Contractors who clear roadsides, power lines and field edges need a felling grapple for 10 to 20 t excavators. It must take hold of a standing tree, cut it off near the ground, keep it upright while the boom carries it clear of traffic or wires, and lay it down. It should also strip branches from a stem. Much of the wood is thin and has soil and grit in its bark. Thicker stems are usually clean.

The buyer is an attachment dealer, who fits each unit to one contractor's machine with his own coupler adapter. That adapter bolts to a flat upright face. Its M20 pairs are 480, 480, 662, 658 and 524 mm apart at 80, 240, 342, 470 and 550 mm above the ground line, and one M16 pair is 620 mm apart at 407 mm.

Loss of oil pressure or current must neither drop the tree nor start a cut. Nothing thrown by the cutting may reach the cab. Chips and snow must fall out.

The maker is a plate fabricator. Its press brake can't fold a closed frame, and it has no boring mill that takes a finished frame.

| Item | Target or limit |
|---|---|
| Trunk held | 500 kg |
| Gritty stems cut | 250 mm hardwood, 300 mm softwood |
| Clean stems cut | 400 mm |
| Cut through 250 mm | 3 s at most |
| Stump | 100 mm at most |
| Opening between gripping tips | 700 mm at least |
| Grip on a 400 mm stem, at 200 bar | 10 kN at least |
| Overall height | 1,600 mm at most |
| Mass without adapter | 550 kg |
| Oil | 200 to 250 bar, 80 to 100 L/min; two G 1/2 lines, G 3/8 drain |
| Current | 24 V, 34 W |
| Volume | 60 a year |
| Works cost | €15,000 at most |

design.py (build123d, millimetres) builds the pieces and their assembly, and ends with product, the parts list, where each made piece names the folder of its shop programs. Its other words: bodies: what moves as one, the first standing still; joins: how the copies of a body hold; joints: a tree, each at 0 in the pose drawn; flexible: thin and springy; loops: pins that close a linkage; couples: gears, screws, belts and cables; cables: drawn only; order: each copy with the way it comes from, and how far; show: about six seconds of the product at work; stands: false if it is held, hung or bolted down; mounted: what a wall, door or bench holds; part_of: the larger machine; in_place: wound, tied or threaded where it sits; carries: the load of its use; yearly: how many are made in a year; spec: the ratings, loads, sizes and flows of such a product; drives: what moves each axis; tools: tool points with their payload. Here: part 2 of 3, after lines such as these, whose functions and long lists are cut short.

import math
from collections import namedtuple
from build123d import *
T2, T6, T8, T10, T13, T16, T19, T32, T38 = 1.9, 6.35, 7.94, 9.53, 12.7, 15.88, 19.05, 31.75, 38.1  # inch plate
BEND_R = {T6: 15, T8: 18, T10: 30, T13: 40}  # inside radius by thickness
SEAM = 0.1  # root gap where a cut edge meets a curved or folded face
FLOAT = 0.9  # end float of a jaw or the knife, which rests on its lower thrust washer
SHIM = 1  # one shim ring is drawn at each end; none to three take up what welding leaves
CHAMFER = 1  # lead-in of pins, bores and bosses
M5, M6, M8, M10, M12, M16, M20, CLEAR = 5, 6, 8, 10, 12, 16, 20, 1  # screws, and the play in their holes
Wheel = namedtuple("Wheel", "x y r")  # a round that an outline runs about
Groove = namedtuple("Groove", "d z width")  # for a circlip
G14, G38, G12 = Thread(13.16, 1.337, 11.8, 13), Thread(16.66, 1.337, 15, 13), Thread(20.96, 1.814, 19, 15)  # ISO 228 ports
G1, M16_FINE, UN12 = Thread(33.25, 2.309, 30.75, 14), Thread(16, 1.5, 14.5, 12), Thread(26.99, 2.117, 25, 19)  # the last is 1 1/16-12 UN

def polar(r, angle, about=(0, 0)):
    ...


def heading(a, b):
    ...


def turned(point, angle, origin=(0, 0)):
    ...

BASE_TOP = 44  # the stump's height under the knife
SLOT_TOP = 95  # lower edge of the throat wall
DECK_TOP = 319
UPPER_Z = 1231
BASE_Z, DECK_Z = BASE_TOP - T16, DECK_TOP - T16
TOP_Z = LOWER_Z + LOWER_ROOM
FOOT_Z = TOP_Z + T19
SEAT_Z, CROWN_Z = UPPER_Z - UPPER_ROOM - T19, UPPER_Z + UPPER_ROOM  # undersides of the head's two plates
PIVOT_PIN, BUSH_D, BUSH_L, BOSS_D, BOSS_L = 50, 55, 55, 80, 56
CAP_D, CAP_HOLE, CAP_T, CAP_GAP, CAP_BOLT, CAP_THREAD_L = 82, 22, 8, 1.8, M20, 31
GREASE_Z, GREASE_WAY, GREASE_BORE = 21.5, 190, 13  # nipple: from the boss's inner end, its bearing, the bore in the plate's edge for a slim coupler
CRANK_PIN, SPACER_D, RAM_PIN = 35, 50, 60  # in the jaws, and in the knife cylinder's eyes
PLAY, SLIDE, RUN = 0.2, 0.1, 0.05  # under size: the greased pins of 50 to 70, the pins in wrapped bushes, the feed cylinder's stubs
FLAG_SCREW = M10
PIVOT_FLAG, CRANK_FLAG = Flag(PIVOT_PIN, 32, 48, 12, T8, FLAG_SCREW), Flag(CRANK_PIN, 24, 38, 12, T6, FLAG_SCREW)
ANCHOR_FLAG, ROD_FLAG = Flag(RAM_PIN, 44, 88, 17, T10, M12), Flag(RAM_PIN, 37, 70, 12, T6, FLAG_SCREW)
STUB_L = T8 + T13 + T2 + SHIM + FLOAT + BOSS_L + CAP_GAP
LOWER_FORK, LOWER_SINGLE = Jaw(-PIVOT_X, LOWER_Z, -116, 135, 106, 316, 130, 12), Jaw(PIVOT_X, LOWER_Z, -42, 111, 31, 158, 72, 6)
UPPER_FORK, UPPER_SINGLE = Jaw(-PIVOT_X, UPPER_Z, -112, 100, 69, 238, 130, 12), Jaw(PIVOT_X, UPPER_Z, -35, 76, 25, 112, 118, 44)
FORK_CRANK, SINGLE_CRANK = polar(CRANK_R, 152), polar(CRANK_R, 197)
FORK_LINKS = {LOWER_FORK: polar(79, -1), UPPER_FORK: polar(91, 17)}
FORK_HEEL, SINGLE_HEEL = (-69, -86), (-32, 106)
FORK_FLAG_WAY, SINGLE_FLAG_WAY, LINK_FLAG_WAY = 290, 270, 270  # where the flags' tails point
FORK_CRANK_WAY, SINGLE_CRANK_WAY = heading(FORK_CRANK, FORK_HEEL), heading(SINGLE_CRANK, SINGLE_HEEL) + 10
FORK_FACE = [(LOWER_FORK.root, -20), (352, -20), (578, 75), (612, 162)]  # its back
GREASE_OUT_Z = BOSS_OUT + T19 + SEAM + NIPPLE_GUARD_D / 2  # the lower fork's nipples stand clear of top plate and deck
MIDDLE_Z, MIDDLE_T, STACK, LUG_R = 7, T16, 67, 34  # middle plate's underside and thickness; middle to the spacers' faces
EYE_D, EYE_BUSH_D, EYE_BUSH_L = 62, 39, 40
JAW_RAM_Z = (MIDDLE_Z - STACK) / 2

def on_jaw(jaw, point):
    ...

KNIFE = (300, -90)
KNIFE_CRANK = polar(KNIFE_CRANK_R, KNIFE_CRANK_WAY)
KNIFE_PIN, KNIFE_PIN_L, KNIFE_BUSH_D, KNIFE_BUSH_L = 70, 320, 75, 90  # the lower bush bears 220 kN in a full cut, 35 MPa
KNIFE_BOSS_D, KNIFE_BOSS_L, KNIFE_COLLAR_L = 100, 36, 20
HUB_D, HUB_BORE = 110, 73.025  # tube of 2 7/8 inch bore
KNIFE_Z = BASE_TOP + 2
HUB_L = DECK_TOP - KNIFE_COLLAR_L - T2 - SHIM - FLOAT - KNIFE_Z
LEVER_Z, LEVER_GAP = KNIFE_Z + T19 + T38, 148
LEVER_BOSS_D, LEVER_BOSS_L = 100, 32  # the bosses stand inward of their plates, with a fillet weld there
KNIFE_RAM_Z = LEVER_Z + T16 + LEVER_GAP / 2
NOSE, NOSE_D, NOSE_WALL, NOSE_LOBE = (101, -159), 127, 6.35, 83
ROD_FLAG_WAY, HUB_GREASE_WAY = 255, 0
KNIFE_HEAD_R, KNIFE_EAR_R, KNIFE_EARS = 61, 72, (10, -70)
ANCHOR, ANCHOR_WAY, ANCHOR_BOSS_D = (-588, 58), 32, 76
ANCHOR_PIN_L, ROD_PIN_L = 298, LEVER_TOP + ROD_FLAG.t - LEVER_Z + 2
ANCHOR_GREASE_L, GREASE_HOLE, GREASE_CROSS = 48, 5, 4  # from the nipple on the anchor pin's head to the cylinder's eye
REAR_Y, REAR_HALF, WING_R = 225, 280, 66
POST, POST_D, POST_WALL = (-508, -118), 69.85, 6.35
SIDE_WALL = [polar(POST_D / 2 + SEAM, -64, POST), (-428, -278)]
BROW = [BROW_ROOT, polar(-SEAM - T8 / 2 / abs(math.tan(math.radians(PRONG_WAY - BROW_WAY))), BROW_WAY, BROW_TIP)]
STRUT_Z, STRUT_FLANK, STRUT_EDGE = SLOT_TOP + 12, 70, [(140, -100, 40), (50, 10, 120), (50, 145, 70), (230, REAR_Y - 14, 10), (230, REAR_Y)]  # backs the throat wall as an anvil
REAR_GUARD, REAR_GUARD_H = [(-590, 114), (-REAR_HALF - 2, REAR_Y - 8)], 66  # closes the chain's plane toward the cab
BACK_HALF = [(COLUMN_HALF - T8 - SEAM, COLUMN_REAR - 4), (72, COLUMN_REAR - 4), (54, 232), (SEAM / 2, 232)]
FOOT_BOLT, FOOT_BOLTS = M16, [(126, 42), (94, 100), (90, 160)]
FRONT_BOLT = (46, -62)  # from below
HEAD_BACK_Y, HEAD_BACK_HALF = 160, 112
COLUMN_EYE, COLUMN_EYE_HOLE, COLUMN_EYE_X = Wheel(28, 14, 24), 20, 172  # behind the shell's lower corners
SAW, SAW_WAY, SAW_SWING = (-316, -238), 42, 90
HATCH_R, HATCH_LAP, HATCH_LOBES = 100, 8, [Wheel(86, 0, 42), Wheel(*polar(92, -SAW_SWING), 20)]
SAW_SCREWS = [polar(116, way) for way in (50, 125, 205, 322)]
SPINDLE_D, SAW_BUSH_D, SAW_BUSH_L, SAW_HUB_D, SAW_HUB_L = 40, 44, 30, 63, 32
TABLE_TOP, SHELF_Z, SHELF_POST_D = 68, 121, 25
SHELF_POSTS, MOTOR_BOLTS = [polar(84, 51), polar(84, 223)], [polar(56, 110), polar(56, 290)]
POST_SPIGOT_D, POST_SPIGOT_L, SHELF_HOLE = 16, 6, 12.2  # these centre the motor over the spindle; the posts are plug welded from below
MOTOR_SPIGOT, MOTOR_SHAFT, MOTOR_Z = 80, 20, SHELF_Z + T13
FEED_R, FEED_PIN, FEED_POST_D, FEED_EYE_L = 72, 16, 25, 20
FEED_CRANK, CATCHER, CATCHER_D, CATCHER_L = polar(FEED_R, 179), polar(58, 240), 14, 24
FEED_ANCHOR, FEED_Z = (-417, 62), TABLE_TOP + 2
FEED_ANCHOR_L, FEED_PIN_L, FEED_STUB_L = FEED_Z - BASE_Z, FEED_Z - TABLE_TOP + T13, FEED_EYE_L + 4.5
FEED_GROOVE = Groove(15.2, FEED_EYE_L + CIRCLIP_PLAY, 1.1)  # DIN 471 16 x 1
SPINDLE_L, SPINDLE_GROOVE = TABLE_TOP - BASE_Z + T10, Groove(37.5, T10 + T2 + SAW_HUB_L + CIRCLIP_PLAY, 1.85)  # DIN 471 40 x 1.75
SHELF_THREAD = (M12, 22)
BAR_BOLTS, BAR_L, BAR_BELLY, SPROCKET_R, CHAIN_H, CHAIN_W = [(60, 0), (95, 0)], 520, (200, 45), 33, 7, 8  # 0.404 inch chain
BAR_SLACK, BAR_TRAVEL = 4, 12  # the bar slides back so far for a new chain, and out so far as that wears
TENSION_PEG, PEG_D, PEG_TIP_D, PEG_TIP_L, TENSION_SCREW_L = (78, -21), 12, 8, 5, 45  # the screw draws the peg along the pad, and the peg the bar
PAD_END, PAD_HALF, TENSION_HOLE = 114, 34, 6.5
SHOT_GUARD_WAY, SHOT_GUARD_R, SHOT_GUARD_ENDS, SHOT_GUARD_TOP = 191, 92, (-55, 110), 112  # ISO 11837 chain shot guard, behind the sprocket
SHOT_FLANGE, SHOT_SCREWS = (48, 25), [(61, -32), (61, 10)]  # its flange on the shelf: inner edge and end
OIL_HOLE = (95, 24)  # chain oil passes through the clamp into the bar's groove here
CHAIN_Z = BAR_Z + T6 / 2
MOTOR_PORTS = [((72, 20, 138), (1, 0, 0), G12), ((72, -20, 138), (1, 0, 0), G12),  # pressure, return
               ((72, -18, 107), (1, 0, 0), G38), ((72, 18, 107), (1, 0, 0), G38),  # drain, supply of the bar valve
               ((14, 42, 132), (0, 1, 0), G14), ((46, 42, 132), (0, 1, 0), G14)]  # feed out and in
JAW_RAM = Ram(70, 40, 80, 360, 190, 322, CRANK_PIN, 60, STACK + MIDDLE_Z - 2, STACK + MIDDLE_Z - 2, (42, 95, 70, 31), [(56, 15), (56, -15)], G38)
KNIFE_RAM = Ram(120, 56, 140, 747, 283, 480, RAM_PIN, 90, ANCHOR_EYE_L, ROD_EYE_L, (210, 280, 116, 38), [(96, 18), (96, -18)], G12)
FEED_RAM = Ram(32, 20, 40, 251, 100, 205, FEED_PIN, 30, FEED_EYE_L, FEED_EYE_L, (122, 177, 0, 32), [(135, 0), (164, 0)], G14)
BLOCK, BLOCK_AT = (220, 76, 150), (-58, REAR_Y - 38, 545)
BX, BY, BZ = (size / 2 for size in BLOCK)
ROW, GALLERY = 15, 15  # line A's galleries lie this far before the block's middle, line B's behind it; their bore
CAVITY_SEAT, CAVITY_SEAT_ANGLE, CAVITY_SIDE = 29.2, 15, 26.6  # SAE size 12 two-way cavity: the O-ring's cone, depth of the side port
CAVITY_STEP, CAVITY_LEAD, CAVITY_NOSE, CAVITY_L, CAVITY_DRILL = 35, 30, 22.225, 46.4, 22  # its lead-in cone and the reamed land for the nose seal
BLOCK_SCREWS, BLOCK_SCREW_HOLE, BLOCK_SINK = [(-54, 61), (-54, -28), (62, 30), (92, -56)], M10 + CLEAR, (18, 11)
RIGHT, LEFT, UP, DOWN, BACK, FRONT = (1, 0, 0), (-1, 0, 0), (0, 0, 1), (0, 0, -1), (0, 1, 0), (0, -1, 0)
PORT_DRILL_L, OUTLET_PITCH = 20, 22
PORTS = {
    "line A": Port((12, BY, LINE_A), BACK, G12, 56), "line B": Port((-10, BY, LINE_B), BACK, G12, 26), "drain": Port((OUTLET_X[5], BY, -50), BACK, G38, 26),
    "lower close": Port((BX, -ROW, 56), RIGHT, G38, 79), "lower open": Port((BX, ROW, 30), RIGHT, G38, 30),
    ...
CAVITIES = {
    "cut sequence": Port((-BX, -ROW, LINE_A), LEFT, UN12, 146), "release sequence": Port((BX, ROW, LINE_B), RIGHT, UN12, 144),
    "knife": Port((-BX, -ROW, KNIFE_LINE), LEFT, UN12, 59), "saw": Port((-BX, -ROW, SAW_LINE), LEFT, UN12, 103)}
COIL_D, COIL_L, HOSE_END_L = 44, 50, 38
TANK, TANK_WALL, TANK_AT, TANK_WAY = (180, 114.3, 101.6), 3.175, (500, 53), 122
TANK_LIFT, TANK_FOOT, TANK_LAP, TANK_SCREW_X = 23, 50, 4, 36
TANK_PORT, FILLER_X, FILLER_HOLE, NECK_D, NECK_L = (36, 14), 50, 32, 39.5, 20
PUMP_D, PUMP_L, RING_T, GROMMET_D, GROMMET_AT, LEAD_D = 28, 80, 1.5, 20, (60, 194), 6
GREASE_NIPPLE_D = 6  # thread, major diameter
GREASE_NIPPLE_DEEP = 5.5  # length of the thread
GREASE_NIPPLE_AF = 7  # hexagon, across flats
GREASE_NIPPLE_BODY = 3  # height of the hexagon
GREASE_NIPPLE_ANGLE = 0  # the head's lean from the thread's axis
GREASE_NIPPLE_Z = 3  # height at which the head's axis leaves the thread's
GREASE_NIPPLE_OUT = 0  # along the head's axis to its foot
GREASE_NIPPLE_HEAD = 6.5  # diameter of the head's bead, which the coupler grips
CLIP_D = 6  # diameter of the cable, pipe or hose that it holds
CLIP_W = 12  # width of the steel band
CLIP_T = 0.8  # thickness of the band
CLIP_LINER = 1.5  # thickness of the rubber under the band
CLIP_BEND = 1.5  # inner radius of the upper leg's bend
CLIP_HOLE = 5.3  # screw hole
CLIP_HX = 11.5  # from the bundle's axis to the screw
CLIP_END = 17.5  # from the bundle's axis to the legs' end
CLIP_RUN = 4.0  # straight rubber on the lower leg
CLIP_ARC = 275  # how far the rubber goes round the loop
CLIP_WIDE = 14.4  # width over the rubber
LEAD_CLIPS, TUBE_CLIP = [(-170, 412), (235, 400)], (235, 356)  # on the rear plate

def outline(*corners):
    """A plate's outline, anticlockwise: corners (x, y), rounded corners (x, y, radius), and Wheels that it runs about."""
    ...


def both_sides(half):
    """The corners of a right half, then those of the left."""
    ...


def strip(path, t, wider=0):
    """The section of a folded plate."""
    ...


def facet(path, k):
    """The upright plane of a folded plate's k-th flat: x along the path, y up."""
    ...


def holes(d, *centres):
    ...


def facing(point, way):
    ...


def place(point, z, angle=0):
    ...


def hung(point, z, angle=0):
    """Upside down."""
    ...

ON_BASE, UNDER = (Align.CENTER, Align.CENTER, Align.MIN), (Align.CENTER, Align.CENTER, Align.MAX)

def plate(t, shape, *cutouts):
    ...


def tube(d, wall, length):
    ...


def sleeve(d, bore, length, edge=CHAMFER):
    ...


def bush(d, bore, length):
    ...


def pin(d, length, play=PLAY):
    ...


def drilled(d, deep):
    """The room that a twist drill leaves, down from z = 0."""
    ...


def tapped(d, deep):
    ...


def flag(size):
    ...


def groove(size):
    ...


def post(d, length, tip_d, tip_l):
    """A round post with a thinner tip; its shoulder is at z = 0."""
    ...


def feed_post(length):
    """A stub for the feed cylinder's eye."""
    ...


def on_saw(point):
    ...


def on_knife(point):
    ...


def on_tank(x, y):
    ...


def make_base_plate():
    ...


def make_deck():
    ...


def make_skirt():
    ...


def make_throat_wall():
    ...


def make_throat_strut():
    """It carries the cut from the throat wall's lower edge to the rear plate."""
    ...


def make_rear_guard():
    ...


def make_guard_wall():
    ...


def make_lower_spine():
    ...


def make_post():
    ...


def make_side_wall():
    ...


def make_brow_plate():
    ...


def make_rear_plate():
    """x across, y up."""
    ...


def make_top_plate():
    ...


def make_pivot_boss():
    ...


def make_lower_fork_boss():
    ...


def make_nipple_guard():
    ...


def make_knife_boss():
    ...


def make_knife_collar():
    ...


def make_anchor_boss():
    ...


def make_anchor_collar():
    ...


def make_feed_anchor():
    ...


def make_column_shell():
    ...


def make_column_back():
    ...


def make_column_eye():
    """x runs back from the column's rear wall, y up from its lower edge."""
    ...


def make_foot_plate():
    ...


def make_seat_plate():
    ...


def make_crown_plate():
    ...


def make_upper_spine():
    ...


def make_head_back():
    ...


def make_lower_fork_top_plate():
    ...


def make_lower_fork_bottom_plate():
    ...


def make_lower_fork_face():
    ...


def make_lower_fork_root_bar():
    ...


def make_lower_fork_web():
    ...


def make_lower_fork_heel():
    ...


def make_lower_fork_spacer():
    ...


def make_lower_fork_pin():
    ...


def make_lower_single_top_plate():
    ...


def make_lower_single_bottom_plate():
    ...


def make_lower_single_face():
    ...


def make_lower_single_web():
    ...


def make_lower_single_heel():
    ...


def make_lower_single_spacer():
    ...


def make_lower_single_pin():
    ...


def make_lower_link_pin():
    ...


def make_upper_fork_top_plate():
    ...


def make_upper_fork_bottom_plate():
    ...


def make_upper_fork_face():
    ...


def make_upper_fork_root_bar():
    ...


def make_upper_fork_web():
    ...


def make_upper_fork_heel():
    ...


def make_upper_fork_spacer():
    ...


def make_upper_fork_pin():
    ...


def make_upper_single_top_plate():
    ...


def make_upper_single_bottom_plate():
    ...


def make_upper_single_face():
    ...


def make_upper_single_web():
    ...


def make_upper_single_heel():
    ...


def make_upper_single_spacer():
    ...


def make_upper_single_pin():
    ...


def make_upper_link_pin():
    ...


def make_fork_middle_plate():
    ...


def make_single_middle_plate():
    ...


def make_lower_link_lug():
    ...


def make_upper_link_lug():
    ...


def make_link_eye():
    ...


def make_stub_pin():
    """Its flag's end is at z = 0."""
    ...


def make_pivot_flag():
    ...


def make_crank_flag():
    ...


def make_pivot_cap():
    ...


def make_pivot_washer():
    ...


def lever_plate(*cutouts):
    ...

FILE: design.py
def make_lever_boss():
    return sleeve(LEVER_BOSS_D, RAM_PIN, LEVER_BOSS_L)


def make_lower_lever_plate():
    return lever_plate(holes(NOSE_D - 30, NOSE))  # vents and drains the nose tube


def make_upper_lever_plate():
    return lever_plate(holes(FLAG_SCREW, polar(ROD_FLAG.reach, ROD_FLAG_WAY, KNIFE_CRANK)))


def make_nose_tube():
    return tube(NOSE_D, NOSE_WALL, LEVER_GAP)


def make_lever_web():
    length = math.hypot(*NOSE) - (HUB_D + NOSE_D) / 2 - 2 * SEAM
    return plate(T10, outline((0, 0), (length, 0), (length, LEVER_GAP), (0, LEVER_GAP)))


def make_knife_hub():
    with BuildPart() as part:
        Cylinder(HUB_D / 2, HUB_L, align=ON_BASE)
        Cylinder(HUB_BORE / 2, HUB_L, align=ON_BASE, mode=Mode.SUBTRACT)
        with Locations((0, 0, 0), (0, 0, HUB_L - KNIFE_BUSH_L - CHAMFER)):  # the bushes' seats
            Cylinder(KNIFE_BUSH_D / 2, KNIFE_BUSH_L + CHAMFER, align=ON_BASE, mode=Mode.SUBTRACT)
        ends = part.edges().filter_by(GeomType.CIRCLE).group_by(Axis.Z)
        chamfer(ends[0] + ends[-1], CHAMFER)
        with Locations(facing((0, 0, HUB_L / 2), RIGHT)):
            Cylinder(GREASE_NIPPLE_D / 2, HUB_D, align=ON_BASE, mode=Mode.SUBTRACT)
    return part.part


def make_knife_pin():
    return pin(KNIFE_PIN, KNIFE_PIN_L)


def make_knife_pin_head():
    ears = [polar(KNIFE_EAR_R, a) for a in KNIFE_EARS]
    with BuildPart() as part:
        with BuildSketch():
            Circle(KNIFE_HEAD_R)
            for ear in ears:
                add(outline(Wheel(0, 0, 24), Wheel(*ear, 16)))
            add(holes(KNIFE_PIN + SEAM, (0, 0)), mode=Mode.SUBTRACT)
            add(holes(M12 + CLEAR, *ears), mode=Mode.SUBTRACT)
        extrude(amount=T10)
    return part.part


def make_knife_washer():
    return plate(T2, holes(KNIFE_BOSS_D - 4, (0, 0)), holes(KNIFE_PIN + 0.2, (0, 0)))


def make_anchor_pin():
    """Its head is at z = 0."""
    with BuildPart() as part:
        add(pin(RAM_PIN, ANCHOR_PIN_L))
        with Locations(hung((0, 0), 0)):
            add(drilled(GREASE_HOLE, ANCHOR_GREASE_L), mode=Mode.SUBTRACT)
            Cylinder(GREASE_NIPPLE_D / 2, 2 * GREASE_NIPPLE_DEEP, align=UNDER, mode=Mode.SUBTRACT)
        with Locations(facing((0, 0, ANCHOR_GREASE_L - GREASE_HOLE / 2), BACK)):
            Cylinder(GREASE_CROSS / 2, RAM_PIN, align=ON_BASE, mode=Mode.SUBTRACT)
    return part.part


def make_anchor_flag():
    return flag(ANCHOR_FLAG)


def make_rod_pin():
    return pin(RAM_PIN, ROD_PIN_L)


def make_rod_flag():
    return flag(ROD_FLAG)


# ================================================================ saw cassette
def make_saw_plate():
    with BuildSketch() as shape:
        for lobe in HATCH_LOBES:
            add(outline(Wheel(0, 0, HATCH_R + HATCH_LAP), lobe._replace(r=lobe.r + HATCH_LAP)))
        for screw in SAW_SCREWS:
            add(outline(Wheel(0, 0, 40), Wheel(*screw, 16)))
    return plate(T10, shape.sketch, holes(SPINDLE_D + SEAM, (0, 0)), holes(M10 + CLEAR, *SAW_SCREWS), holes(POST_SPIGOT_D + SEAM, *SHELF_POSTS),
                 *[outline(*[Wheel(*turned(bolt, way), 14) for bolt in BAR_BOLTS]) for way in (0, -SAW_SWING)])  # a socket reaches the bar's screws here, parked or swung out


def make_saw_spindle():
    with BuildPart() as part:
        add(pin(SPINDLE_D, SPINDLE_L, SLIDE))
        add(groove(SPINDLE_GROOVE), mode=Mode.SUBTRACT)
    return part.part


def make_saw_washer():
    return plate(T2, holes(SAW_HUB_D - 3, (0, 0)), holes(SPINDLE_D + 0.5, (0, 0)))


def make_shelf_post():
    """It stands upside down, on its shoulder."""
    with BuildPart() as part:
        add(post(SHELF_POST_D, SHELF_Z - BASE_Z, POST_SPIGOT_D, POST_SPIGOT_L))
        with Locations(hung((0, 0), BASE_Z - SHELF_Z)):
            add(tapped(*SHELF_THREAD), mode=Mode.SUBTRACT)
    return part.part


def make_motor_shelf():
    screws = [turned(at, SHOT_GUARD_WAY) for at in SHOT_SCREWS]
    under_bend = turned((SHOT_GUARD_R - BEND_R[T6] - 2, SHOT_FLANGE[1]), SHOT_GUARD_WAY)
    shape = outline(Wheel(*SHELF_POSTS[0], 15), Wheel(*MOTOR_BOLTS[0], 20), Wheel(*screws[0], 12), under_bend, Wheel(*SHELF_POSTS[1], 15), Wheel(*MOTOR_BOLTS[1], 20),
                    Wheel(*polar(20, 345), 38))
    return plate(T13, shape, holes(MOTOR_SPIGOT + 0.3, (0, 0)), holes(SHELF_HOLE, *SHELF_POSTS), holes(M12, *MOTOR_BOLTS), holes(M8, *screws))


SHOT_GUARD = [(SHOT_GUARD_R + T6, BASE_TOP + 2), (SHOT_GUARD_R + T6, MOTOR_Z + T6), (SHOT_FLANGE[0], MOTOR_Z + T6)]  # as (x, z)


def make_shot_guard():
    near, far = SHOT_GUARD_ENDS
    with BuildPart() as part:
        with BuildSketch(Plane.XZ.offset(-far)):
            add(strip(SHOT_GUARD, T6))
        extrude(amount=far - near)
        with BuildSketch(Plane.YZ):  # the flange ends before the shelf's post
            add(outline((SHOT_FLANGE[1], SHOT_GUARD_TOP, 5), (far + 1, SHOT_GUARD_TOP), (far + 1, MOTOR_Z + T13), (SHOT_FLANGE[1], MOTOR_Z + T13)))
        extrude(amount=2 * SHOT_GUARD_R, mode=Mode.SUBTRACT)
        extrude(holes(M8 + CLEAR, *SHOT_SCREWS), amount=MOTOR_Z + T13, dir=UP, mode=Mode.SUBTRACT)
    return part.part


def make_saw_hub():
    return sleeve(SAW_HUB_D, SAW_BUSH_D, SAW_HUB_L)


def make_saw_table():
    with BuildPart() as part:
        with BuildSketch():
            add(outline(Wheel(0, 0, 45), Wheel(*BAR_BOLTS[1], 18)))
            add(outline(Wheel(0, 0, 40), Wheel(*FEED_CRANK, 18)))
            add(outline(Wheel(0, 0, 36), Wheel(*CATCHER, 11)))
            add(holes(SAW_HUB_D + 2 * SEAM, (0, 0)), mode=Mode.SUBTRACT)
            add(holes(FEED_POST_D + 2 * SEAM, FEED_CRANK), mode=Mode.SUBTRACT)
            add(holes(M10 + CLEAR, *BAR_BOLTS), mode=Mode.SUBTRACT)
        extrude(amount=T13)
    return part.part


def make_feed_pin():
    return feed_post(FEED_PIN_L)


def make_chain_catcher():
    return pin(CATCHER_D, CATCHER_L, 0)


def bar_seat(*cutouts):
    """Pad and clamp close the bar's oil slot from both sides."""
    return plate(T13, outline(Wheel(*BAR_BOLTS[0], 17), (BAR_BOLTS[0][0], -PAD_HALF, 8), (PAD_END, -PAD_HALF, 4), (PAD_END, PAD_HALF, 8), (BAR_BOLTS[0][0], PAD_HALF, 8)), *cutouts)


def bar_pad_blank():
    x, y = TENSION_PEG
    return bar_seat(holes(M10 + CLEAR, *BAR_BOLTS), outline(*[Wheel(x + run, y, (PEG_D + CLEAR) / 2) for run in (-BAR_SLACK, BAR_TRAVEL)]))


def make_bar_pad():
    with BuildPart() as part:
        add(bar_pad_blank())
        with Locations(facing((TENSION_PEG[0], TENSION_PEG[1], T13 / 2), RIGHT)):
            Cylinder(TENSION_HOLE / 2, PAD_END, align=ON_BASE, mode=Mode.SUBTRACT)
    return part.part


def make_tension_peg():
    with BuildPart() as part:
        add(post(PEG_D, PEG_D, PEG_TIP_D, PEG_TIP_L))
        with Locations(facing((0, 0, -PEG_D / 2), RIGHT)):
            Cylinder(M6 / 2, 2 * PEG_D, mode=Mode.SUBTRACT)
    return part.part


def make_bar_clamp():
    return bar_seat(holes(M10, *BAR_BOLTS), holes(M6, OIL_HOLE))


# ================================================================ valve block and oil tank
CAVITY_SEAT_L = (CAVITY_SEAT - UN12.d) / 2 / math.tan(math.radians(CAVITY_SEAT_ANGLE))
CAVITY_LEAD_L = (UN12.drill - CAVITY_NOSE) / 2 / math.tan(math.radians(CAVITY_LEAD))


def cavity():
    with BuildPart() as room:
        with BuildSketch(Plane.XZ):
            Polygon((0, 0), (0, -CAVITY_L), (CAVITY_NOSE / 2, -CAVITY_L), (CAVITY_NOSE / 2, -CAVITY_STEP - CAVITY_LEAD_L), (UN12.drill / 2, -CAVITY_STEP),
                    (UN12.drill / 2, -UN12.deep), (UN12.d / 2, -UN12.deep), (UN12.d / 2, -CAVITY_SEAT_L), (CAVITY_SEAT / 2, 0), align=None)
        revolve(axis=Axis.Z)
        add(drilled(CAVITY_DRILL, CAVITY_L + 1))
    return room.part


def make_valve_block():
    """Line A closes the grapples and, past its sequence valve, reaches the knife's and the saw's valve; line B opens the knife and, past its own, the grapples."""
    with BuildPart() as part:
        Box(*BLOCK)
        for port in PORTS.values():
            with Locations(facing(port.at, port.out)):
                Cylinder(port.thread.d / 2, port.thread.deep, align=UNDER, mode=Mode.SUBTRACT)
                add(drilled(port.thread.drill, PORT_DRILL_L), mode=Mode.SUBTRACT)
                add(drilled(GALLERY, port.deep), mode=Mode.SUBTRACT)
        for port in CAVITIES.values():
            with Locations(facing(port.at, port.out)):
                add(cavity(), mode=Mode.SUBTRACT)
                add(drilled(GALLERY, port.deep), mode=Mode.SUBTRACT)
        with BuildSketch(Plane.XZ):
            add(holes(BLOCK_SCREW_HOLE, *BLOCK_SCREWS))
        extrude(amount=BY, both=True, mode=Mode.SUBTRACT)
        with BuildSketch(Plane.XZ.offset(BY)):
            add(holes(BLOCK_SINK[0], *BLOCK_SCREWS))
        extrude(amount=-BLOCK_SINK[1], mode=Mode.SUBTRACT)
    return part.part


def make_tank_body():
    with BuildPart() as part:
        with BuildSketch(Plane.YZ):
            RectangleRounded(*TANK[1:], 2 * TANK_WALL)
            RectangleRounded(TANK[1] - 2 * TANK_WALL, TANK[2] - 2 * TANK_WALL, TANK_WALL, mode=Mode.SUBTRACT)
        extrude(amount=TANK[0] / 2, both=True)
        with Locations((FILLER_X, 0, 0)):
            Cylinder(FILLER_HOLE / 2, TANK[2], align=ON_BASE, mode=Mode.SUBTRACT)
    return part.part


TANK_TOP = DECK_TOP + TANK_LIFT + TANK[2]
TANK_END = [(0, TANK_LIFT + TANK[2] + TANK_LAP), (0, 0), (TANK_FOOT, 0)]  # as (x, z)


def make_tank_end():
    half = TANK[1] / 2 + TANK_LAP
    with BuildPart() as part:
        with BuildSketch(Plane.XZ):
            add(strip(TANK_END, T6))
        extrude(amount=half, both=True)
        with BuildSketch(Plane.YZ):
            add(holes(M16_FINE.d, (TANK_PORT[0], TANK_LIFT + TANK_PORT[1])))
        extrude(amount=T6, mode=Mode.SUBTRACT)
        with BuildSketch():
            Polygon((TANK_FOOT / 2, -half), (TANK_FOOT, -half), (TANK_FOOT, -half / 2), align=None)
            mirror(about=Plane.XZ)
            add(holes(M10 + CLEAR, (TANK_SCREW_X, 0)))
        extrude(amount=T6, mode=Mode.SUBTRACT)
    return part.part


# ================================================================ bought parts
def hex_bolt(d, length):
    flats, high = {M5: (8, 3.5), M8: (13, 5.3), M10: (16, 6.4), M12: (18, 7.5), M16: (24, 10), M20: (30, 12.5)}[d]
    with BuildPart() as part:
        with BuildSketch():
            RegularPolygon(flats / 2, 6, major_radius=False)
        extrude(amount=high)
        Cone(flats / 2 + high * 1.73, flats * 0.48, high, align=ON_BASE, mode=Mode.INTERSECT)
        Cylinder(d / 2, length, align=UNDER)
        chamfer(part.edges().group_by(Axis.Z)[0], 0.6)
    return part.part


def cap_screw(d, length):
    head, key = {M6: (10, 5), M10: (16, 8), M12: (18, 10)}[d]
    with BuildPart() as part:
        Cylinder(head / 2, d, align=ON_BASE)
        Cylinder(d / 2, length, align=UNDER)
        chamfer(part.edges().group_by(Axis.Z)[0] + part.edges().group_by(Axis.Z)[-1], 0.6)
        with BuildSketch(Plane.XY.offset(d)):
            RegularPolygon(key / 2, 6, major_radius=False)
        extrude(amount=-0.55 * d, mode=Mode.SUBTRACT)
    return part.part


def greased_bush(d, bore, length, start, end):
    """Four grooves run along its bore, from a ring groove in its middle."""
    with BuildPart() as part:
        add(bush(d, bore, length))
        with Locations((0, 0, length / 2)):
            Cylinder(bore / 2 + 0.8, 4, mode=Mode.SUBTRACT)
        with BuildSketch(Plane.XY.offset(start)):
            with PolarLocations(bore / 2 - 2, 4):
                Circle(3)
        extrude(amount=end - start, mode=Mode.SUBTRACT)
    return part.part


def make_pivot_bush():
    with BuildPart() as part:
        add(greased_bush(BUSH_D, PIVOT_PIN, BUSH_L, 5, BUSH_L - 5))
        with Locations(*[facing((0, 0, z - (BOSS_L - BUSH_L) / 2), RIGHT) for z in (GREASE_Z, GREASE_OUT_Z)]):
            Cylinder(3, BUSH_D, align=ON_BASE, mode=Mode.SUBTRACT)  # grease holes
    return part.part


def make_knife_bush():
    """Its grooves are open to the grease between the two bushes."""
    return greased_bush(KNIFE_BUSH_D, KNIFE_PIN, KNIFE_BUSH_L, 5, KNIFE_BUSH_L)


def make_grease_nipple_nipple():
    lean = math.radians(GREASE_NIPPLE_ANGLE)
    along = (math.sin(lean), 0, math.cos(lean))
    with BuildPart() as nipple:
        Cylinder(GREASE_NIPPLE_D / 2, GREASE_NIPPLE_DEEP, align=(Align.CENTER, Align.CENTER, Align.MAX))
        chamfer(nipple.edges().group_by(Axis.Z)[0], 0.6)
        with BuildSketch():
            RegularPolygon(GREASE_NIPPLE_AF / 2, 6, major_radius=False, rotation=30)  # a flat faces +x
        extrude(amount=GREASE_NIPPLE_BODY)
        with BuildSketch(Plane(origin=(0, 0, GREASE_NIPPLE_Z), x_dir=(along[2], 0, -along[0]), z_dir=(0, -1, 0))):  # half the head
            f = GREASE_NIPPLE_OUT
            Polygon((0, 0), (3, 0), (3, f), (2.45, f + 1.4), (2.45, f + 2.8), (GREASE_NIPPLE_HEAD / 2, f + 3.8), (GREASE_NIPPLE_HEAD / 2, f + 4.9), (1.6, f + 7.5), (0, f + 7.5), align=None)
        revolve(axis=Axis((0, 0, GREASE_NIPPLE_Z), along))
        with Locations(Plane(origin=(0, 0, GREASE_NIPPLE_Z), x_dir=(along[2], 0, -along[0]), z_dir=along).offset(GREASE_NIPPLE_OUT + 7.5)):
            Cylinder(1, 1, mode=Mode.SUBTRACT)
            with Locations((0, 0, -0.9)):
                Sphere(0.9)  # the ball that closes it
        with Locations((0, 0, -GREASE_NIPPLE_DEEP)):
            Cylinder(1.25, GREASE_NIPPLE_DEEP + GREASE_NIPPLE_Z, align=(Align.CENTER, Align.CENTER, Align.MIN), mode=Mode.SUBTRACT)
    return nipple.part


def circlip(groove, t, wide, lug):
    with BuildPart() as part:
        with BuildSketch():
            with Locations((0, 0.2 * wide)):
                Circle(groove / 2 + 0.8 * wide)
            with Locations((0, -groove / 2)):
                Rectangle(3 * lug, 2 * lug)
            Circle(groove / 2 + lug, mode=Mode.INTERSECT)
            Circle(groove / 2, mode=Mode.SUBTRACT)
            Rectangle(0.9 * lug, groove, align=(Align.CENTER, Align.MAX), mode=Mode.SUBTRACT)
            add(holes(0.45 * lug, (lug, -(groove + lug) / 2 + 0.6), (-lug, -(groove + lug) / 2 + 0.6)), mode=Mode.SUBTRACT)
        extrude(amount=t)
    return part.part


def ram_ports(ram):
    """Place and outward way of a cylinder's two ports, from its base pin."""
    return [((ram.block[1], y, z), RIGHT) for y, z in ram.ports] if ram.block[2] else [((x, y, ram.block[3]), UP) for x, y in ram.ports]


def ram_lengths(ram):
    """Where the bore begins, and the piston's length."""
    return ram.eye / 2 + 4 + ram.bore / 4, ram.bore / 2


def barrel(ram):
    start, piston = ram_lengths(ram)
    near, far, out, half = ram.block
    with BuildPart() as part:
        with BuildSketch(Plane.YZ.offset(ram.eye / 2 + 4)):
            Circle(ram.tube / 2)
        extrude(amount=ram.barrel - ram.eye / 2 - 4)
        chamfer(part.edges().filter_by(GeomType.CIRCLE), ram.tube / 20)
        Cylinder(ram.eye / 2, ram.base_eye)
        with Locations((ram.eye / 2, 0, 0)):
            Box(ram.eye / 2, 0.6 * ram.eye, min(ram.base_eye, 0.7 * ram.tube))
        if out:  # load-holding valve behind the barrel, with a steel pipe to each end
            with Locations(((near + far) / 2, (out + ram.tube / 4) / 2, 0)):
                Box(far - near, out - ram.tube / 4, 2 * half)
            with BuildSketch(Plane.YZ.offset(start)):
                add(holes(ram.bore / 6, polar(ram.tube / 2 + ram.bore / 16, -40)))
            extrude(amount=ram.barrel - start - 20)
            with BuildSketch(Plane.YZ.offset(ram.eye / 2 + 10)):  # the base's thicker end
                Circle(ram.tube / 2 + 2)
            extrude(amount=88)
        else:
            with Locations(((near + far) / 2, 0, half / 2)):
                Box(far - near, 24, half)
        with BuildSketch(Plane.YZ.offset(start)):
            Circle(ram.bore / 2)
        extrude(amount=piston + ram.stroke, mode=Mode.SUBTRACT)
        with BuildSketch(Plane.YZ.offset(start)):
            Circle(ram.rod / 2 + RUN)
        extrude(amount=ram.barrel, mode=Mode.SUBTRACT)
        Cylinder((ram.pin + RUN) / 2, ram.base_eye, mode=Mode.SUBTRACT)
        with Locations(*[facing(*port) for port in ram_ports(ram)]):
            Cylinder(ram.thread.d / 2, ram.thread.deep, align=UNDER, mode=Mode.SUBTRACT)
    return part.part


def rod(ram, nipple=None):
    """Its eye is at the origin; nipple is the place and outward way of a grease hole in it."""
    start, piston = ram_lengths(ram)
    with BuildPart() as part:
        with BuildSketch(Plane.YZ.offset(start - ram.closed)):
            Circle(ram.bore / 2 - RUN)
        extrude(amount=piston)
        with BuildSketch(Plane.YZ.offset(start - ram.closed)):
            Circle(ram.rod / 2)
        extrude(amount=ram.closed - start - ram.pin / 2 - 2)
        Cylinder(ram.eye / 2, ram.rod_eye)
        Cylinder((ram.pin + RUN) / 2, ram.rod_eye, mode=Mode.SUBTRACT)
        if nipple:
            with Locations(facing(*nipple)):
                Cylinder(GREASE_NIPPLE_D / 2, ram.eye / 2, align=UNDER, mode=Mode.SUBTRACT)
    return part.part


def fitting(thread, crimped=True):
    """A hose's crimped end with its stud, or an adapter with a cone for the carrier's hose."""
    flats = {G14: 19, G38: 22, G12: 27}[thread]
    with BuildPart() as part:
        with BuildSketch():
            RegularPolygon(flats / 2, 6, major_radius=False)
        extrude(amount=10)
        Cylinder(thread.d / 2, thread.deep - 3, align=UNDER)
        Cylinder((flats - 2 if crimped else thread.d) / 2, HOSE_END_L, align=ON_BASE)
        chamfer(part.edges().group_by(Axis.Z)[0] + part.edges().group_by(Axis.Z)[-1], CHAMFER)
        Cylinder(thread.d * 0.28, 3 * HOSE_END_L, mode=Mode.SUBTRACT)
    return part.part


def cartridge(top_d, top_l):
    """A two-way screw-in valve, shut at rest. Its O-rings are drawn as the lands that carry them"""
    with BuildPart() as part:
        Cylinder(CAVITY_NOSE / 2 - RUN, CAVITY_L - 1, align=UNDER)
        chamfer(part.edges().group_by(Axis.Z)[0], CHAMFER)
        add(groove(Groove(CAVITY_NOSE - 5, -CAVITY_STEP, CAVITY_STEP - UN12.deep)), mode=Mode.SUBTRACT)
        Cylinder(UN12.d / 2, UN12.deep - 3, align=UNDER)
        with BuildSketch():
            RegularPolygon(31.75 / 2, 6, major_radius=False)
        extrude(amount=12)
        Cylinder(7, 22 + top_l, align=ON_BASE)
        with Locations((0, 0, 12)):
            Cylinder(top_d / 2, top_l, align=ON_BASE)  # coil or spring housing
    return part.part


def make_motor():
    with BuildPart() as part:
        extrude(outline(Wheel(*MOTOR_BOLTS[0], 14), Wheel(*polar(2, 200), 44), Wheel(*MOTOR_BOLTS[1], 14), Wheel(*polar(2, 20), 44)), amount=T13, dir=UP)
        Cylinder(MOTOR_SPIGOT / 2, 10, align=UNDER)
        Cylinder(40, 56, align=ON_BASE)
        with Locations(Location((0, 0, 46), (0, 28, 0))):  # the bent barrel housing
            Cylinder(38, 66, align=ON_BASE)
        with BuildSketch(Plane.XY.offset(92)):  # end cover with the bar valve and the return check
            with Locations((32, 0)):
                RectangleRounded(80, 84, 5)
        extrude(amount=63)
        with Locations((0, 0, -10)):
            Cylinder(MOTOR_SHAFT / 2 + RUN, 50, align=ON_BASE, mode=Mode.SUBTRACT)
        with Locations((0, 0, 10)):
            Cylinder(25 + RUN, 20 + 2 * RUN, mode=Mode.SUBTRACT)
        extrude(holes(M12 + CLEAR, *MOTOR_BOLTS), amount=T13, dir=UP, mode=Mode.SUBTRACT)
        for at, out, thread in MOTOR_PORTS:
            with Locations(facing(at, out)):
                Cylinder(thread.d / 2, thread.deep, align=UNDER, mode=Mode.SUBTRACT)
    return part.part


SPROCKET_Z, SPROCKET_L, KEY_W, KEY_H, INLET_H = CHAIN_Z - 5, 32, 6, 2.5, 19
SPROCKET_SINK, SHAFT_THREAD_L = (26, 8), 18  # an M8 screw in this recess draws the sprocket against the shaft's shoulder
SHAFT_END = SPROCKET_Z + SPROCKET_SINK[1] + 0.5 - MOTOR_Z

def make_motor_shaft():
    with BuildPart() as part:
        Cylinder(MOTOR_SHAFT / 2, -SHAFT_END, align=UNDER)
        chamfer(part.edges().group_by(Axis.Z)[0], CHAMFER)
        Cylinder(MOTOR_SHAFT / 2, 36, align=ON_BASE)
        Cylinder(25, 20, align=ON_BASE)  # its bearings
        with Locations((0, 0, SPROCKET_Z + SPROCKET_L - MOTOR_Z)):
            Cylinder(MOTOR_SHAFT / 2 + 3, 10, align=ON_BASE)  # the shoulder
        with Locations((MOTOR_SHAFT / 2, 0, SHAFT_END + 2)):
            Box(2 * KEY_H, KEY_W, 20, align=ON_BASE)
        with Locations(hung((0, 0), SHAFT_END)):
            add(tapped(M8, SHAFT_THREAD_L), mode=Mode.SUBTRACT)
    return part.part


def make_sprocket():
    with BuildPart() as part:
        Cylinder(SPROCKET_R, 10, align=ON_BASE)
        with BuildSketch(Plane.XY.offset(4)):  # pockets for the drive links
            with PolarLocations(SPROCKET_R, 11):
                Rectangle(14, 11)
        extrude(amount=2.2, mode=Mode.SUBTRACT)
        Cylinder(21, SPROCKET_L, align=ON_BASE)
        with BuildSketch():
            Circle(MOTOR_SHAFT / 2)
            with Locations((MOTOR_SHAFT / 2, 0)):
                Rectangle(2 * KEY_H + 0.4, KEY_W)
        extrude(amount=SPROCKET_L, mode=Mode.SUBTRACT)
        Cylinder(SPROCKET_SINK[0] / 2, SPROCKET_SINK[1], align=ON_BASE, mode=Mode.SUBTRACT)
    return part.part


def chain_line(wider):
    x, y = BAR_BELLY
    return outline(Wheel(0, 0, SPROCKET_R + wider), (x, -y - wider, 900 + wider), Wheel(BAR_L, 0, SPROCKET_R + wider), (x, y + wider, 900 + wider))


def make_saw_bar():
    with BuildPart() as part:
        with BuildSketch():
            add(chain_line(-0.3))
            Circle(SPROCKET_R + 9, mode=Mode.SUBTRACT)
            SlotCenterToCenter(2 * (BAR_BOLTS[1][0] + BAR_SLACK), 10.3, mode=Mode.SUBTRACT)  # open at the tail, so that it slides off its slackened screws
            add(holes(PEG_TIP_D + 0.2, TENSION_PEG), mode=Mode.SUBTRACT)
            with Locations((OIL_HOLE[0] - BAR_TRAVEL / 2, OIL_HOLE[1])):  # it opens into the chain's groove, which is left out
                SlotCenterToCenter(BAR_TRAVEL, 4, mode=Mode.SUBTRACT)
        extrude(amount=T6)
        with BuildSketch(Plane.XY.offset(T6 / 2)):
            add(holes(2 * SPROCKET_R + 2, (BAR_L, 0)))
            add(holes(20, (BAR_L, 0)), mode=Mode.SUBTRACT)
        extrude(amount=1.1, both=True, mode=Mode.SUBTRACT)
    return part.part


def make_nose_wheel():
    return plate(2, holes(2 * SPROCKET_R, (0, 0)), holes(20.1, (0, 0)))


def make_saw_chain():
    with BuildPart() as part:
        with BuildSketch():
            add(chain_line(CHAIN_H))
            add(chain_line(0), mode=Mode.SUBTRACT)
        extrude(amount=CHAIN_W / 2, both=True)
        rim = chain_line(CHAIN_H).faces()[0].outer_wire()
        with BuildSketch():  # cutters; their links are drawn as one band
            with Locations(*[place(tuple(rim @ (k / 30)), 0, heading((0, 0), tuple(rim % (k / 30)))) for k in range(30)]):
                Polygon((-5, 2), (-7, -4), (7, -2), (7, 2), align=None)
        extrude(amount=CHAIN_W / 2, both=True)
    return part.part


def make_oil_pump():
    with BuildPart() as part:
        Cylinder(M16_FINE.d / 2, 9, align=UNDER)
        with BuildSketch():
            RegularPolygon(11, 6, major_radius=False)
        extrude(amount=10)
        with Locations((0, 0, 10)):
            Cylinder(PUMP_D / 2, PUMP_L - 22, align=ON_BASE)
        Cylinder(5, PUMP_L, align=ON_BASE)  # the outlet
    return part.part


def screw_plug(thread, length):
    with BuildPart() as part:
        Cylinder(thread.d / 2, length, align=UNDER)
        chamfer(part.edges().group_by(Axis.Z)[0], CHAMFER)
        Cylinder(round(thread.d + 5) / 2, 3, align=ON_BASE)
        with BuildSketch(Plane.XY.offset(3)):
            RegularPolygon(4, 6, major_radius=False)
        extrude(amount=-7.5, mode=Mode.SUBTRACT)
    return part.part


def make_filler_cap():
    with BuildPart() as part:
        Cylinder(G1.d / 2, G1.deep, align=UNDER)
        Cylinder(24, 18, align=ON_BASE)
        chamfer(part.edges().group_by(Axis.Z)[0] + part.edges().group_by(Axis.Z)[-1], CHAMFER)
        with BuildSketch():  # grip
            with PolarLocations(26, 12):
                Circle(3.5)
        extrude(amount=18, mode=Mode.SUBTRACT)
        Cylinder(2, NECK_L + TANK[2] - 12, align=UNDER)  # dipstick
        with Locations((8, 0, 0)):
            Cylinder(1, 40, mode=Mode.SUBTRACT)  # the breather's way
    return part.part


def make_oil_inlet():
    with BuildPart() as part:
        Cylinder(5.9, 16.5, align=ON_BASE)
        with BuildSketch():
            RegularPolygon(6, 6, major_radius=False)
        extrude(amount=4)
        Cylinder(5, INLET_H, align=ON_BASE)  # the release collar
        Cylinder(M6 / 2, 5, align=UNDER)
        chamfer(part.edges().group_by(Axis.Z)[0], 0.6)
        Cylinder(1.5, 3 * INLET_H, mode=Mode.SUBTRACT)
        with Locations((0, 0, INLET_H)):
            Cylinder(LEAD_D / 2 + 0.1, 17, align=UNDER, mode=Mode.SUBTRACT)
    return part.part


def make_grommet():
    with BuildPart() as part:
        Cylinder(GROMMET_D / 2, T16, align=ON_BASE)
        with Locations((0, 0, -2.5), (0, 0, T16)):
            Cylinder(GROMMET_D / 2 + 2, 2.5, align=ON_BASE)
        Cylinder(LEAD_D / 2 + 0.2, 3 * T16, mode=Mode.SUBTRACT)
    return part.part


def make_clip_band():
    r, b = CLIP_D / 2 + CLIP_LINER + CLIP_T / 2, CLIP_BEND + CLIP_T / 2  # to the middle of the band: the loop, the upper leg's bend
    zl, zu = r + CLIP_T / 2, 1.5 * CLIP_T + 0.2
    fall = math.asin((zl - zu - b) / (r + b))
    xb = (r + b) * math.cos(fall)
    deg = math.degrees(fall)
    with BuildPart() as band:
        with BuildLine(Plane.XZ) as path:
            Line((CLIP_END, CLIP_T / 2), (0, CLIP_T / 2))
            CenterArc((0, zl), r, -90, -270 - deg)
            CenterArc((xb, zu + b), b, 180 - deg, 90 + deg)
            Line((xb, zu), (CLIP_END, zu))
        with BuildSketch(Plane(origin=(CLIP_END, 0, CLIP_T / 2), x_dir=(0, 1, 0), z_dir=(-1, 0, 0))):
            Rectangle(CLIP_W, CLIP_T)
        sweep(path=path.line)
        with Locations((CLIP_HX, 0)):
            Cylinder(CLIP_HOLE / 2, 10, mode=Mode.SUBTRACT)
        fillet(band.edges().filter_by(Axis.Z).group_by(Axis.X)[-1], 0.4 * CLIP_W)  # the legs' rounded ends
    return band.part


def make_clip_liner():
    r = CLIP_D / 2 + CLIP_LINER  # the band's inside
    zl = r + CLIP_T
    with BuildPart() as liner:
        with BuildSketch(Plane.YZ) as channel:  # a channel that grips the band's edges
            with Locations((0, (CLIP_T + CLIP_LINER - 0.8) / 2)):
                Rectangle(CLIP_WIDE, CLIP_T + CLIP_LINER + 0.8)
            with Locations((0, CLIP_T / 2)):
                Rectangle(CLIP_W + 0.1, CLIP_T + 0.1, mode=Mode.SUBTRACT)
            with Locations((0, -0.5)):
                Rectangle(CLIP_W - 4, 1.2, mode=Mode.SUBTRACT)
        extrude(amount=CLIP_RUN)
        revolve(channel.sketch, axis=Axis((0, 0, zl), (0, 1, 0)), revolution_arc=CLIP_ARC)
        split(bisect_by=Plane.XY)  # the screw presses the lips flat on the face below
    return liner.part


def make_socket():
    with BuildPart() as part:
        with BuildSketch():
            RegularPolygon(10, 6, major_radius=False)
        extrude(amount=6)
        Cylinder(M16_FINE.d / 2, T16 + 4, align=UNDER)
        Cylinder(7.5, 18, align=ON_BASE)
        with BuildSketch(Plane.XY.offset(18)):  # M12 A-coded, four poles
            with PolarLocations(2.5, 4):
                Circle(0.6)
            with Locations(polar(4.2, 45)):
                Circle(0.9)
        extrude(amount=-8, mode=Mode.SUBTRACT)
    return part.part


# ================================================================ places
JAWS = [LOWER_FORK, LOWER_SINGLE, UPPER_FORK, UPPER_SINGLE]
GRAPPLES = [JAWS[:2], JAWS[2:]]
ENDS = [(jaw, side) for jaw in JAWS for side in (1, -1)]  # the eight stub pins, top before bottom
CAPPED = [(jaw, side) for jaw, side in ENDS if side > 0 or jaw.z == UPPER_Z]  # the knife works under the other two


def in_jaw(jaw, z=0, point=(0, 0), angle=0, side=1):
    """A place in a jaw, z from its middle toward that side; the piece's z points the same way."""
    return place((jaw.x, 0), jaw.z, jaw.turn) * (place if side > 0 else hung)(point, side * z, angle)


def flag_way(jaw):
    return FORK_FLAG_WAY if jaw.x < 0 else SINGLE_FLAG_WAY


def boss_place(jaw, side):
    inner = jaw.z + side * (jaw.gap + T13 + SHIM + T2) + FLOAT * (side > 0)
    return (place if side > 0 else hung)((jaw.x, 0), inner, GREASE_WAY if jaw.x < 0 else 40)


def nipple_place(jaw, side):
    return boss_place(jaw, side) * facing((BOSS_D / 2, 0, GREASE_OUT_Z if jaw == LOWER_FORK else GREASE_Z), RIGHT)


def pinned(fork, single):
    """A grapple's three crank pins: jaw, place and the way of the flag."""
    return [(fork, FORK_CRANK, FORK_CRANK_WAY), (single, SINGLE_CRANK, SINGLE_CRANK_WAY), (fork, FORK_LINKS[fork], LINK_FLAG_WAY)]


def link_place(fork, single, z, far=0):
    ends = on_jaw(fork, FORK_LINKS[fork]), on_jaw(single, SINGLE_CRANK)
    return place(ends[far], fork.z + z, heading(*ends))


Span = namedtuple("Span", "ram base tip z")  # a cylinder between its two pins
LOWER_SPAN, UPPER_SPAN = [Span(JAW_RAM, on_jaw(fork, FORK_CRANK), on_jaw(single, SINGLE_CRANK), fork.z + JAW_RAM_Z) for fork, single in GRAPPLES]
KNIFE_SPAN = Span(KNIFE_RAM, ANCHOR, on_knife(KNIFE_CRANK), KNIFE_RAM_Z)
FEED_SPAN = Span(FEED_RAM, FEED_ANCHOR, on_saw(FEED_CRANK), FEED_Z + FEED_EYE_L / 2)


def ram_place(span, far=0):
    return place(span[1 + far], span.z, heading(span.base, span.tip))


def port_places(span):
    return [ram_place(span) * facing(*port) for port in ram_ports(span.ram)]


def upright(path, z, t):
    return Pos(0, 0, z) * Location(facet(path, 0).offset(-t / 2))


def in_saw(z, point=(0, 0), angle=0):
    return place(on_saw(point), z, SAW_WAY + angle)


BLOCK_PORT = {name: Pos(*BLOCK_AT) * facing(port.at, port.out) for name, port in {**PORTS, **CAVITIES}.items()}
MOTOR_PORT = [in_saw(MOTOR_Z) * facing(at, out) for at, out, _ in MOTOR_PORTS]
LARGE_ENDS = [*[BLOCK_PORT[n] for n in ("knife cut", "knife open", "saw run", "saw return")], *port_places(KNIFE_SPAN), *MOTOR_PORT[:2]]
MEDIUM_ENDS = [*[BLOCK_PORT[n] for n in ("lower close", "lower open", "upper close", "upper open", "saw drain")], *port_places(LOWER_SPAN), *port_places(UPPER_SPAN),
               *MOTOR_PORT[2:4], BLOCK_PORT["bar supply"]]
SMALL_ENDS = [*MOTOR_PORT[4:], *port_places(FEED_SPAN)]
TANK_ENDS = [place(on_tank(side * TANK[0] / 2, 0), DECK_TOP, TANK_WAY + 90 - side * 90) for side in (1, -1)]
TANK_HOLES = [end * facing((T6, TANK_PORT[0], TANK_LIFT + TANK_PORT[1]), RIGHT) for end in TANK_ENDS]
PUMP_SEAT, DRAIN_SEAT = (hole * Pos(0, 0, RING_T) for hole in TANK_HOLES)
CLIPS = [Location(Plane(origin=(x, REAR_Y, z), x_dir=UP, z_dir=FRONT)) for x, z in (*LEAD_CLIPS, TUBE_CLIP)]
CRANKS = [crank for grapple in GRAPPLES for crank in pinned(*grapple)]
LEVER_WEB = [on_knife(polar(r, heading((0, 0), NOSE))) for r in (HUB_D / 2 + SEAM, HUB_D)]
FOOT_PLACES = both_sides(FOOT_BOLTS)

if __name__ == "__main__":
    boss, pivot_bush, nipple, washer, stub, cap = make_pivot_boss(), make_pivot_bush(), make_grease_nipple_nipple(), make_pivot_washer(), make_stub_pin(), make_pivot_cap()
    pivot_flag, crank_flag, eye, fork_boss, column_eye = make_pivot_flag(), make_crank_flag(), make_link_eye(), make_lower_fork_boss(), make_column_eye()
    fork_middle, single_middle, column_back, lever_boss = make_fork_middle_plate(), make_single_middle_plate(), make_column_back(), make_lever_boss()
    knife_washer, shelf_post, tank_end, clip_band, clip_liner = make_knife_washer(), make_shelf_post(), make_tank_end(), make_clip_band(), make_clip_liner()
    spacers = make_lower_fork_spacer(), make_lower_single_spacer(), make_upper_fork_spacer(), make_upper_single_spacer()
    eye_bush, knife_bush = bush(EYE_BUSH_D, CRANK_PIN, EYE_BUSH_L), make_knife_bush()
    m5x10, m8x16, m10x20, m10x25, m10x45 = hex_bolt(M5, 10), hex_bolt(M8, 16), hex_bolt(M10, 20), hex_bolt(M10, 25), hex_bolt(M10, 45)
    m12x25, m16x40, m20x35, m10x80, m12x30 = hex_bolt(M12, 25), hex_bolt(M16, 40), hex_bolt(M20, 35), cap_screw(M10, 80), cap_screw(M12, 30)
    foot_washer, bar_washer, sealing_ring, pivot_shim, knife_shim = tube(30, 6.5, 3), tube(20, 4.75, 2), tube(22, 2.9, RING_T), tube(62, 6, SHIM), tube(90, 10, SHIM)
    jaw_barrel, jaw_rod, feed_clip = barrel(JAW_RAM), rod(JAW_RAM), circlip(FEED_GROOVE.d, 1, 2.2, 3.7)
    large_end, medium_end, small_end, adapter = fitting(G12), fitting(G38), fitting(G14), fitting(G12, False)
    sequence_valve, solenoid_valve = cartridge(26, 30), cartridge(COIL_D, COIL_L)
    assembly = Compound(children=[
        Location((0, 0, BASE_Z)) * make_base_plate(),  # Base plate-1
        Location((0, 0, 0)) * make_skirt(),  # Skirt-1
        Location((0, 0, DECK_Z)) * make_deck(),  # Deck-1
        Location((0, 0, SLOT_TOP)) * make_throat_wall(),  # Throat wall-1
        Location((0, 0, STRUT_Z)) * make_throat_strut(),  # Throat strut-1
        Location((0, 0, BASE_TOP)) * make_guard_wall(),  # Guard wall-1
        upright(REAR_GUARD, BASE_TOP, T6) * make_rear_guard(),  # Rear guard-1
        place(POST, BASE_TOP) * make_post(),  # Post-1
        upright(SIDE_WALL, BASE_TOP, T10) * make_side_wall(),  # Side wall-1
        upright(BROW, DECK_Z, T8) * make_brow_plate(),  # Brow plate-1
        Location((0, REAR_Y + T16, 0), (90, 0, 0)) * make_rear_plate(),  # Rear plate-1
        Location((0, 0, DECK_TOP)) * make_lower_spine(),  # Lower spine-1
        Location((0, 0, TOP_Z)) * make_top_plate(),  # Top plate-1
        hung(KNIFE, KNIFE_Z - T2 - SHIM) * make_knife_boss(),  # Knife boss-1
        hung(KNIFE, DECK_TOP) * make_knife_collar(),  # Knife collar-1
        place(ANCHOR, BASE_Z) * make_anchor_boss(),  # Anchor boss-1
        hung(ANCHOR, DECK_TOP) * make_anchor_collar(),  # Anchor collar-1
        place(FEED_ANCHOR, FEED_Z) * make_feed_anchor(),  # Feed anchor-1
        *[boss_place(*end) * fork_boss for end in ENDS[:2]],  # Lower fork boss
        *[boss_place(*end) * boss for end in ENDS[2:]],  # Pivot boss
        *[boss_place(*end) * Pos(0, 0, (BOSS_L - BUSH_L) / 2) * pivot_bush for end in ENDS],  # Pivot bush
        *[nipple_place(*end) * nipple for end in ENDS],  # Grease nipple
        nipple_place(*ENDS[0]) * Pos(0, 0, (CAP_D - BOSS_D) / 2 + 2) * make_nipple_guard(),  # Nipple guard-1
        Location((0, 0, FOOT_Z)) * make_foot_plate(),  # Foot plate-1
        Location((0, 0, FOOT_Z)) * make_column_shell(),  # Column shell-1
        Location((0, 0, FOOT_Z + T19)) * column_back,  # Column back-1
        Location((0, 0, SEAT_Z), (0, 180, 0)) * column_back,  # Column back-2
        *[upright([(x, BACK_HALF[0][1]), (x, REAR_Y)], FOOT_Z + T19, T13) * column_eye for x in (COLUMN_EYE_X, -COLUMN_EYE_X)],  # Column eye
        Location((0, 0, SEAT_Z)) * make_seat_plate(),  # Seat plate-1
        Location((0, 0, SEAT_Z)) * make_upper_spine(),  # Upper spine-1
        Location((0, HEAD_BACK_Y + T10, SEAT_Z + T19), (90, 0, 0)) * make_head_back(),  # Head back-1
        Location((0, 0, CROWN_Z)) * make_crown_plate(),  # Crown plate-1
        *[place(at, FOOT_Z + T19) * foot_washer for at in FOOT_PLACES],  # Foot washer
        *[place(at, FOOT_Z + T19 + 3) * m16x40 for at in FOOT_PLACES],  # Foot bolt
        *[hung(at, TOP_Z) * foot_washer for at in both_sides([FRONT_BOLT])],  # Foot washer
        *[hung(at, TOP_Z - 3) * m16x40 for at in both_sides([FRONT_BOLT])],  # Foot bolt
        in_jaw(LOWER_FORK) * make_lower_fork_top_plate(),  # Lower fork top plate-1
        in_jaw(LOWER_FORK) * make_lower_fork_bottom_plate(),  # Lower fork bottom plate-1
        in_jaw(LOWER_FORK) * make_lower_fork_face(),  # Lower fork face-1
        in_jaw(LOWER_FORK, 0, FORK_FACE[0]) * Rot(-90, 0, 0) * make_lower_fork_root_bar(),  # Lower fork root bar-1
        in_jaw(LOWER_FORK) * make_lower_fork_web(),  # Lower fork web-1
        in_jaw(LOWER_FORK, -LOWER_FORK.gap, FORK_HEEL) * make_lower_fork_heel(),  # Lower fork heel-1
        in_jaw(LOWER_FORK, STACK, FORK_LINKS[LOWER_FORK]) * spacers[0],  # Lower fork spacer-1
        in_jaw(LOWER_FORK, STACK, FORK_CRANK, side=-1) * spacers[0],  # Lower fork spacer-2
        in_jaw(LOWER_FORK, -LOWER_FORK.gap - T13 - T6, FORK_CRANK, side=-1) * make_lower_fork_pin(),  # Lower fork pin-1
        in_jaw(LOWER_FORK, -LOWER_FORK.gap - T13 - T6, FORK_LINKS[LOWER_FORK], side=-1) * make_lower_link_pin(),  # Lower link pin-1
        in_jaw(LOWER_SINGLE) * make_lower_single_top_plate(),  # Lower single top plate-1
        in_jaw(LOWER_SINGLE) * make_lower_single_bottom_plate(),  # Lower single bottom plate-1
        in_jaw(LOWER_SINGLE) * make_lower_single_face(),  # Lower single face-1
        in_jaw(LOWER_SINGLE) * make_lower_single_web(),  # Lower single web-1
        in_jaw(LOWER_SINGLE, -LOWER_SINGLE.gap, SINGLE_HEEL) * make_lower_single_heel(),  # Lower single heel-1
        in_jaw(LOWER_SINGLE, STACK, SINGLE_CRANK) * spacers[1],  # Lower single spacer-1
        in_jaw(LOWER_SINGLE, STACK, SINGLE_CRANK, side=-1) * spacers[1],  # Lower single spacer-2
        in_jaw(LOWER_SINGLE, -LOWER_SINGLE.gap - T13 - T6, SINGLE_CRANK, side=-1) * make_lower_single_pin(),  # Lower single pin-1
        in_jaw(UPPER_FORK) * make_upper_fork_top_plate(),  # Upper fork top plate-1
        in_jaw(UPPER_FORK) * make_upper_fork_bottom_plate(),  # Upper fork bottom plate-1
        in_jaw(UPPER_FORK) * make_upper_fork_face(),  # Upper fork face-1
        in_jaw(UPPER_FORK, 0, FORK_FACE[0]) * Rot(-90, 0, 0) * make_upper_fork_root_bar(),  # Upper fork root bar-1
        in_jaw(UPPER_FORK) * make_upper_fork_web(),  # Upper fork web-1
        in_jaw(UPPER_FORK, -UPPER_FORK.gap, FORK_HEEL) * make_upper_fork_heel(),  # Upper fork heel-1
        in_jaw(UPPER_FORK, STACK, FORK_LINKS[UPPER_FORK]) * spacers[2],  # Upper fork spacer-1
        in_jaw(UPPER_FORK, STACK, FORK_CRANK, side=-1) * spacers[2],  # Upper fork spacer-2
        in_jaw(UPPER_FORK, -UPPER_FORK.gap - T13 - T6, FORK_CRANK, side=-1) * make_upper_fork_pin(),  # Upper fork pin-1
        in_jaw(UPPER_FORK, -UPPER_FORK.gap - T13 - T6, FORK_LINKS[UPPER_FORK], side=-1) * make_upper_link_pin(),  # Upper link pin-1
        in_jaw(UPPER_SINGLE) * make_upper_single_top_plate(),  # Upper single top plate-1
        in_jaw(UPPER_SINGLE) * make_upper_single_bottom_plate(),  # Upper single bottom plate-1
        in_jaw(UPPER_SINGLE) * make_upper_single_face(),  # Upper single face-1
        in_jaw(UPPER_SINGLE) * make_upper_single_web(),  # Upper single web-1
        in_jaw(UPPER_SINGLE, -UPPER_SINGLE.gap, SINGLE_HEEL) * make_upper_single_heel(),  # Upper single heel-1
        in_jaw(UPPER_SINGLE, STACK, SINGLE_CRANK) * spacers[3],  # Upper single spacer-1
        in_jaw(UPPER_SINGLE, STACK, SINGLE_CRANK, side=-1) * spacers[3],  # Upper single spacer-2
        in_jaw(UPPER_SINGLE, -UPPER_SINGLE.gap - T13 - T6, SINGLE_CRANK, side=-1) * make_upper_single_pin(),  # Upper single pin-1
        *[in_jaw(fork, MIDDLE_Z) * fork_middle for fork, _ in GRAPPLES],  # Fork middle plate
        *[in_jaw(single, MIDDLE_Z) * single_middle for _, single in GRAPPLES],  # Single middle plate
        in_jaw(LOWER_FORK, MIDDLE_Z) * make_lower_link_lug(),  # Lower link lug-1
        in_jaw(UPPER_FORK, MIDDLE_Z) * make_upper_link_lug(),  # Upper link lug-1
        *[in_jaw(jaw, jaw.gap + T13, at, way) * crank_flag for jaw, at, way in CRANKS],  # Crank flag
        *[in_jaw(jaw, jaw.gap + T13 + T6, polar(CRANK_FLAG.reach, way, at)) * m10x20 for jaw, at, way in CRANKS],  # Flag screw
        *[in_jaw(jaw, jaw.gap - T8, side=side) * stub for jaw, side in ENDS],  # Stub pin
        *[in_jaw(jaw, jaw.gap - T8, angle=flag_way(jaw), side=side) * pivot_flag for jaw, side in ENDS],  # Pivot flag
        *[in_jaw(jaw, T8 - jaw.gap, polar(PIVOT_FLAG.reach, flag_way(jaw)), side=-side) * m10x20 for jaw, side in ENDS],  # Stub screw
        *[in_jaw(jaw, jaw.gap + T13, side=side) * pivot_shim for jaw, side in ENDS],  # Pivot shim
        *[in_jaw(jaw, jaw.gap + T13 + SHIM + FLOAT / 2 * (side > 0), side=side) * washer for jaw, side in ENDS],  # Pivot washer
        *[in_jaw(jaw, jaw.gap - T8 + STUB_L, side=side) * cap for jaw, side in CAPPED],  # Pivot cap
        *[in_jaw(jaw, jaw.gap - T8 + STUB_L + CAP_T, side=side) * m20x35 for jaw, side in CAPPED],  # Cap bolt
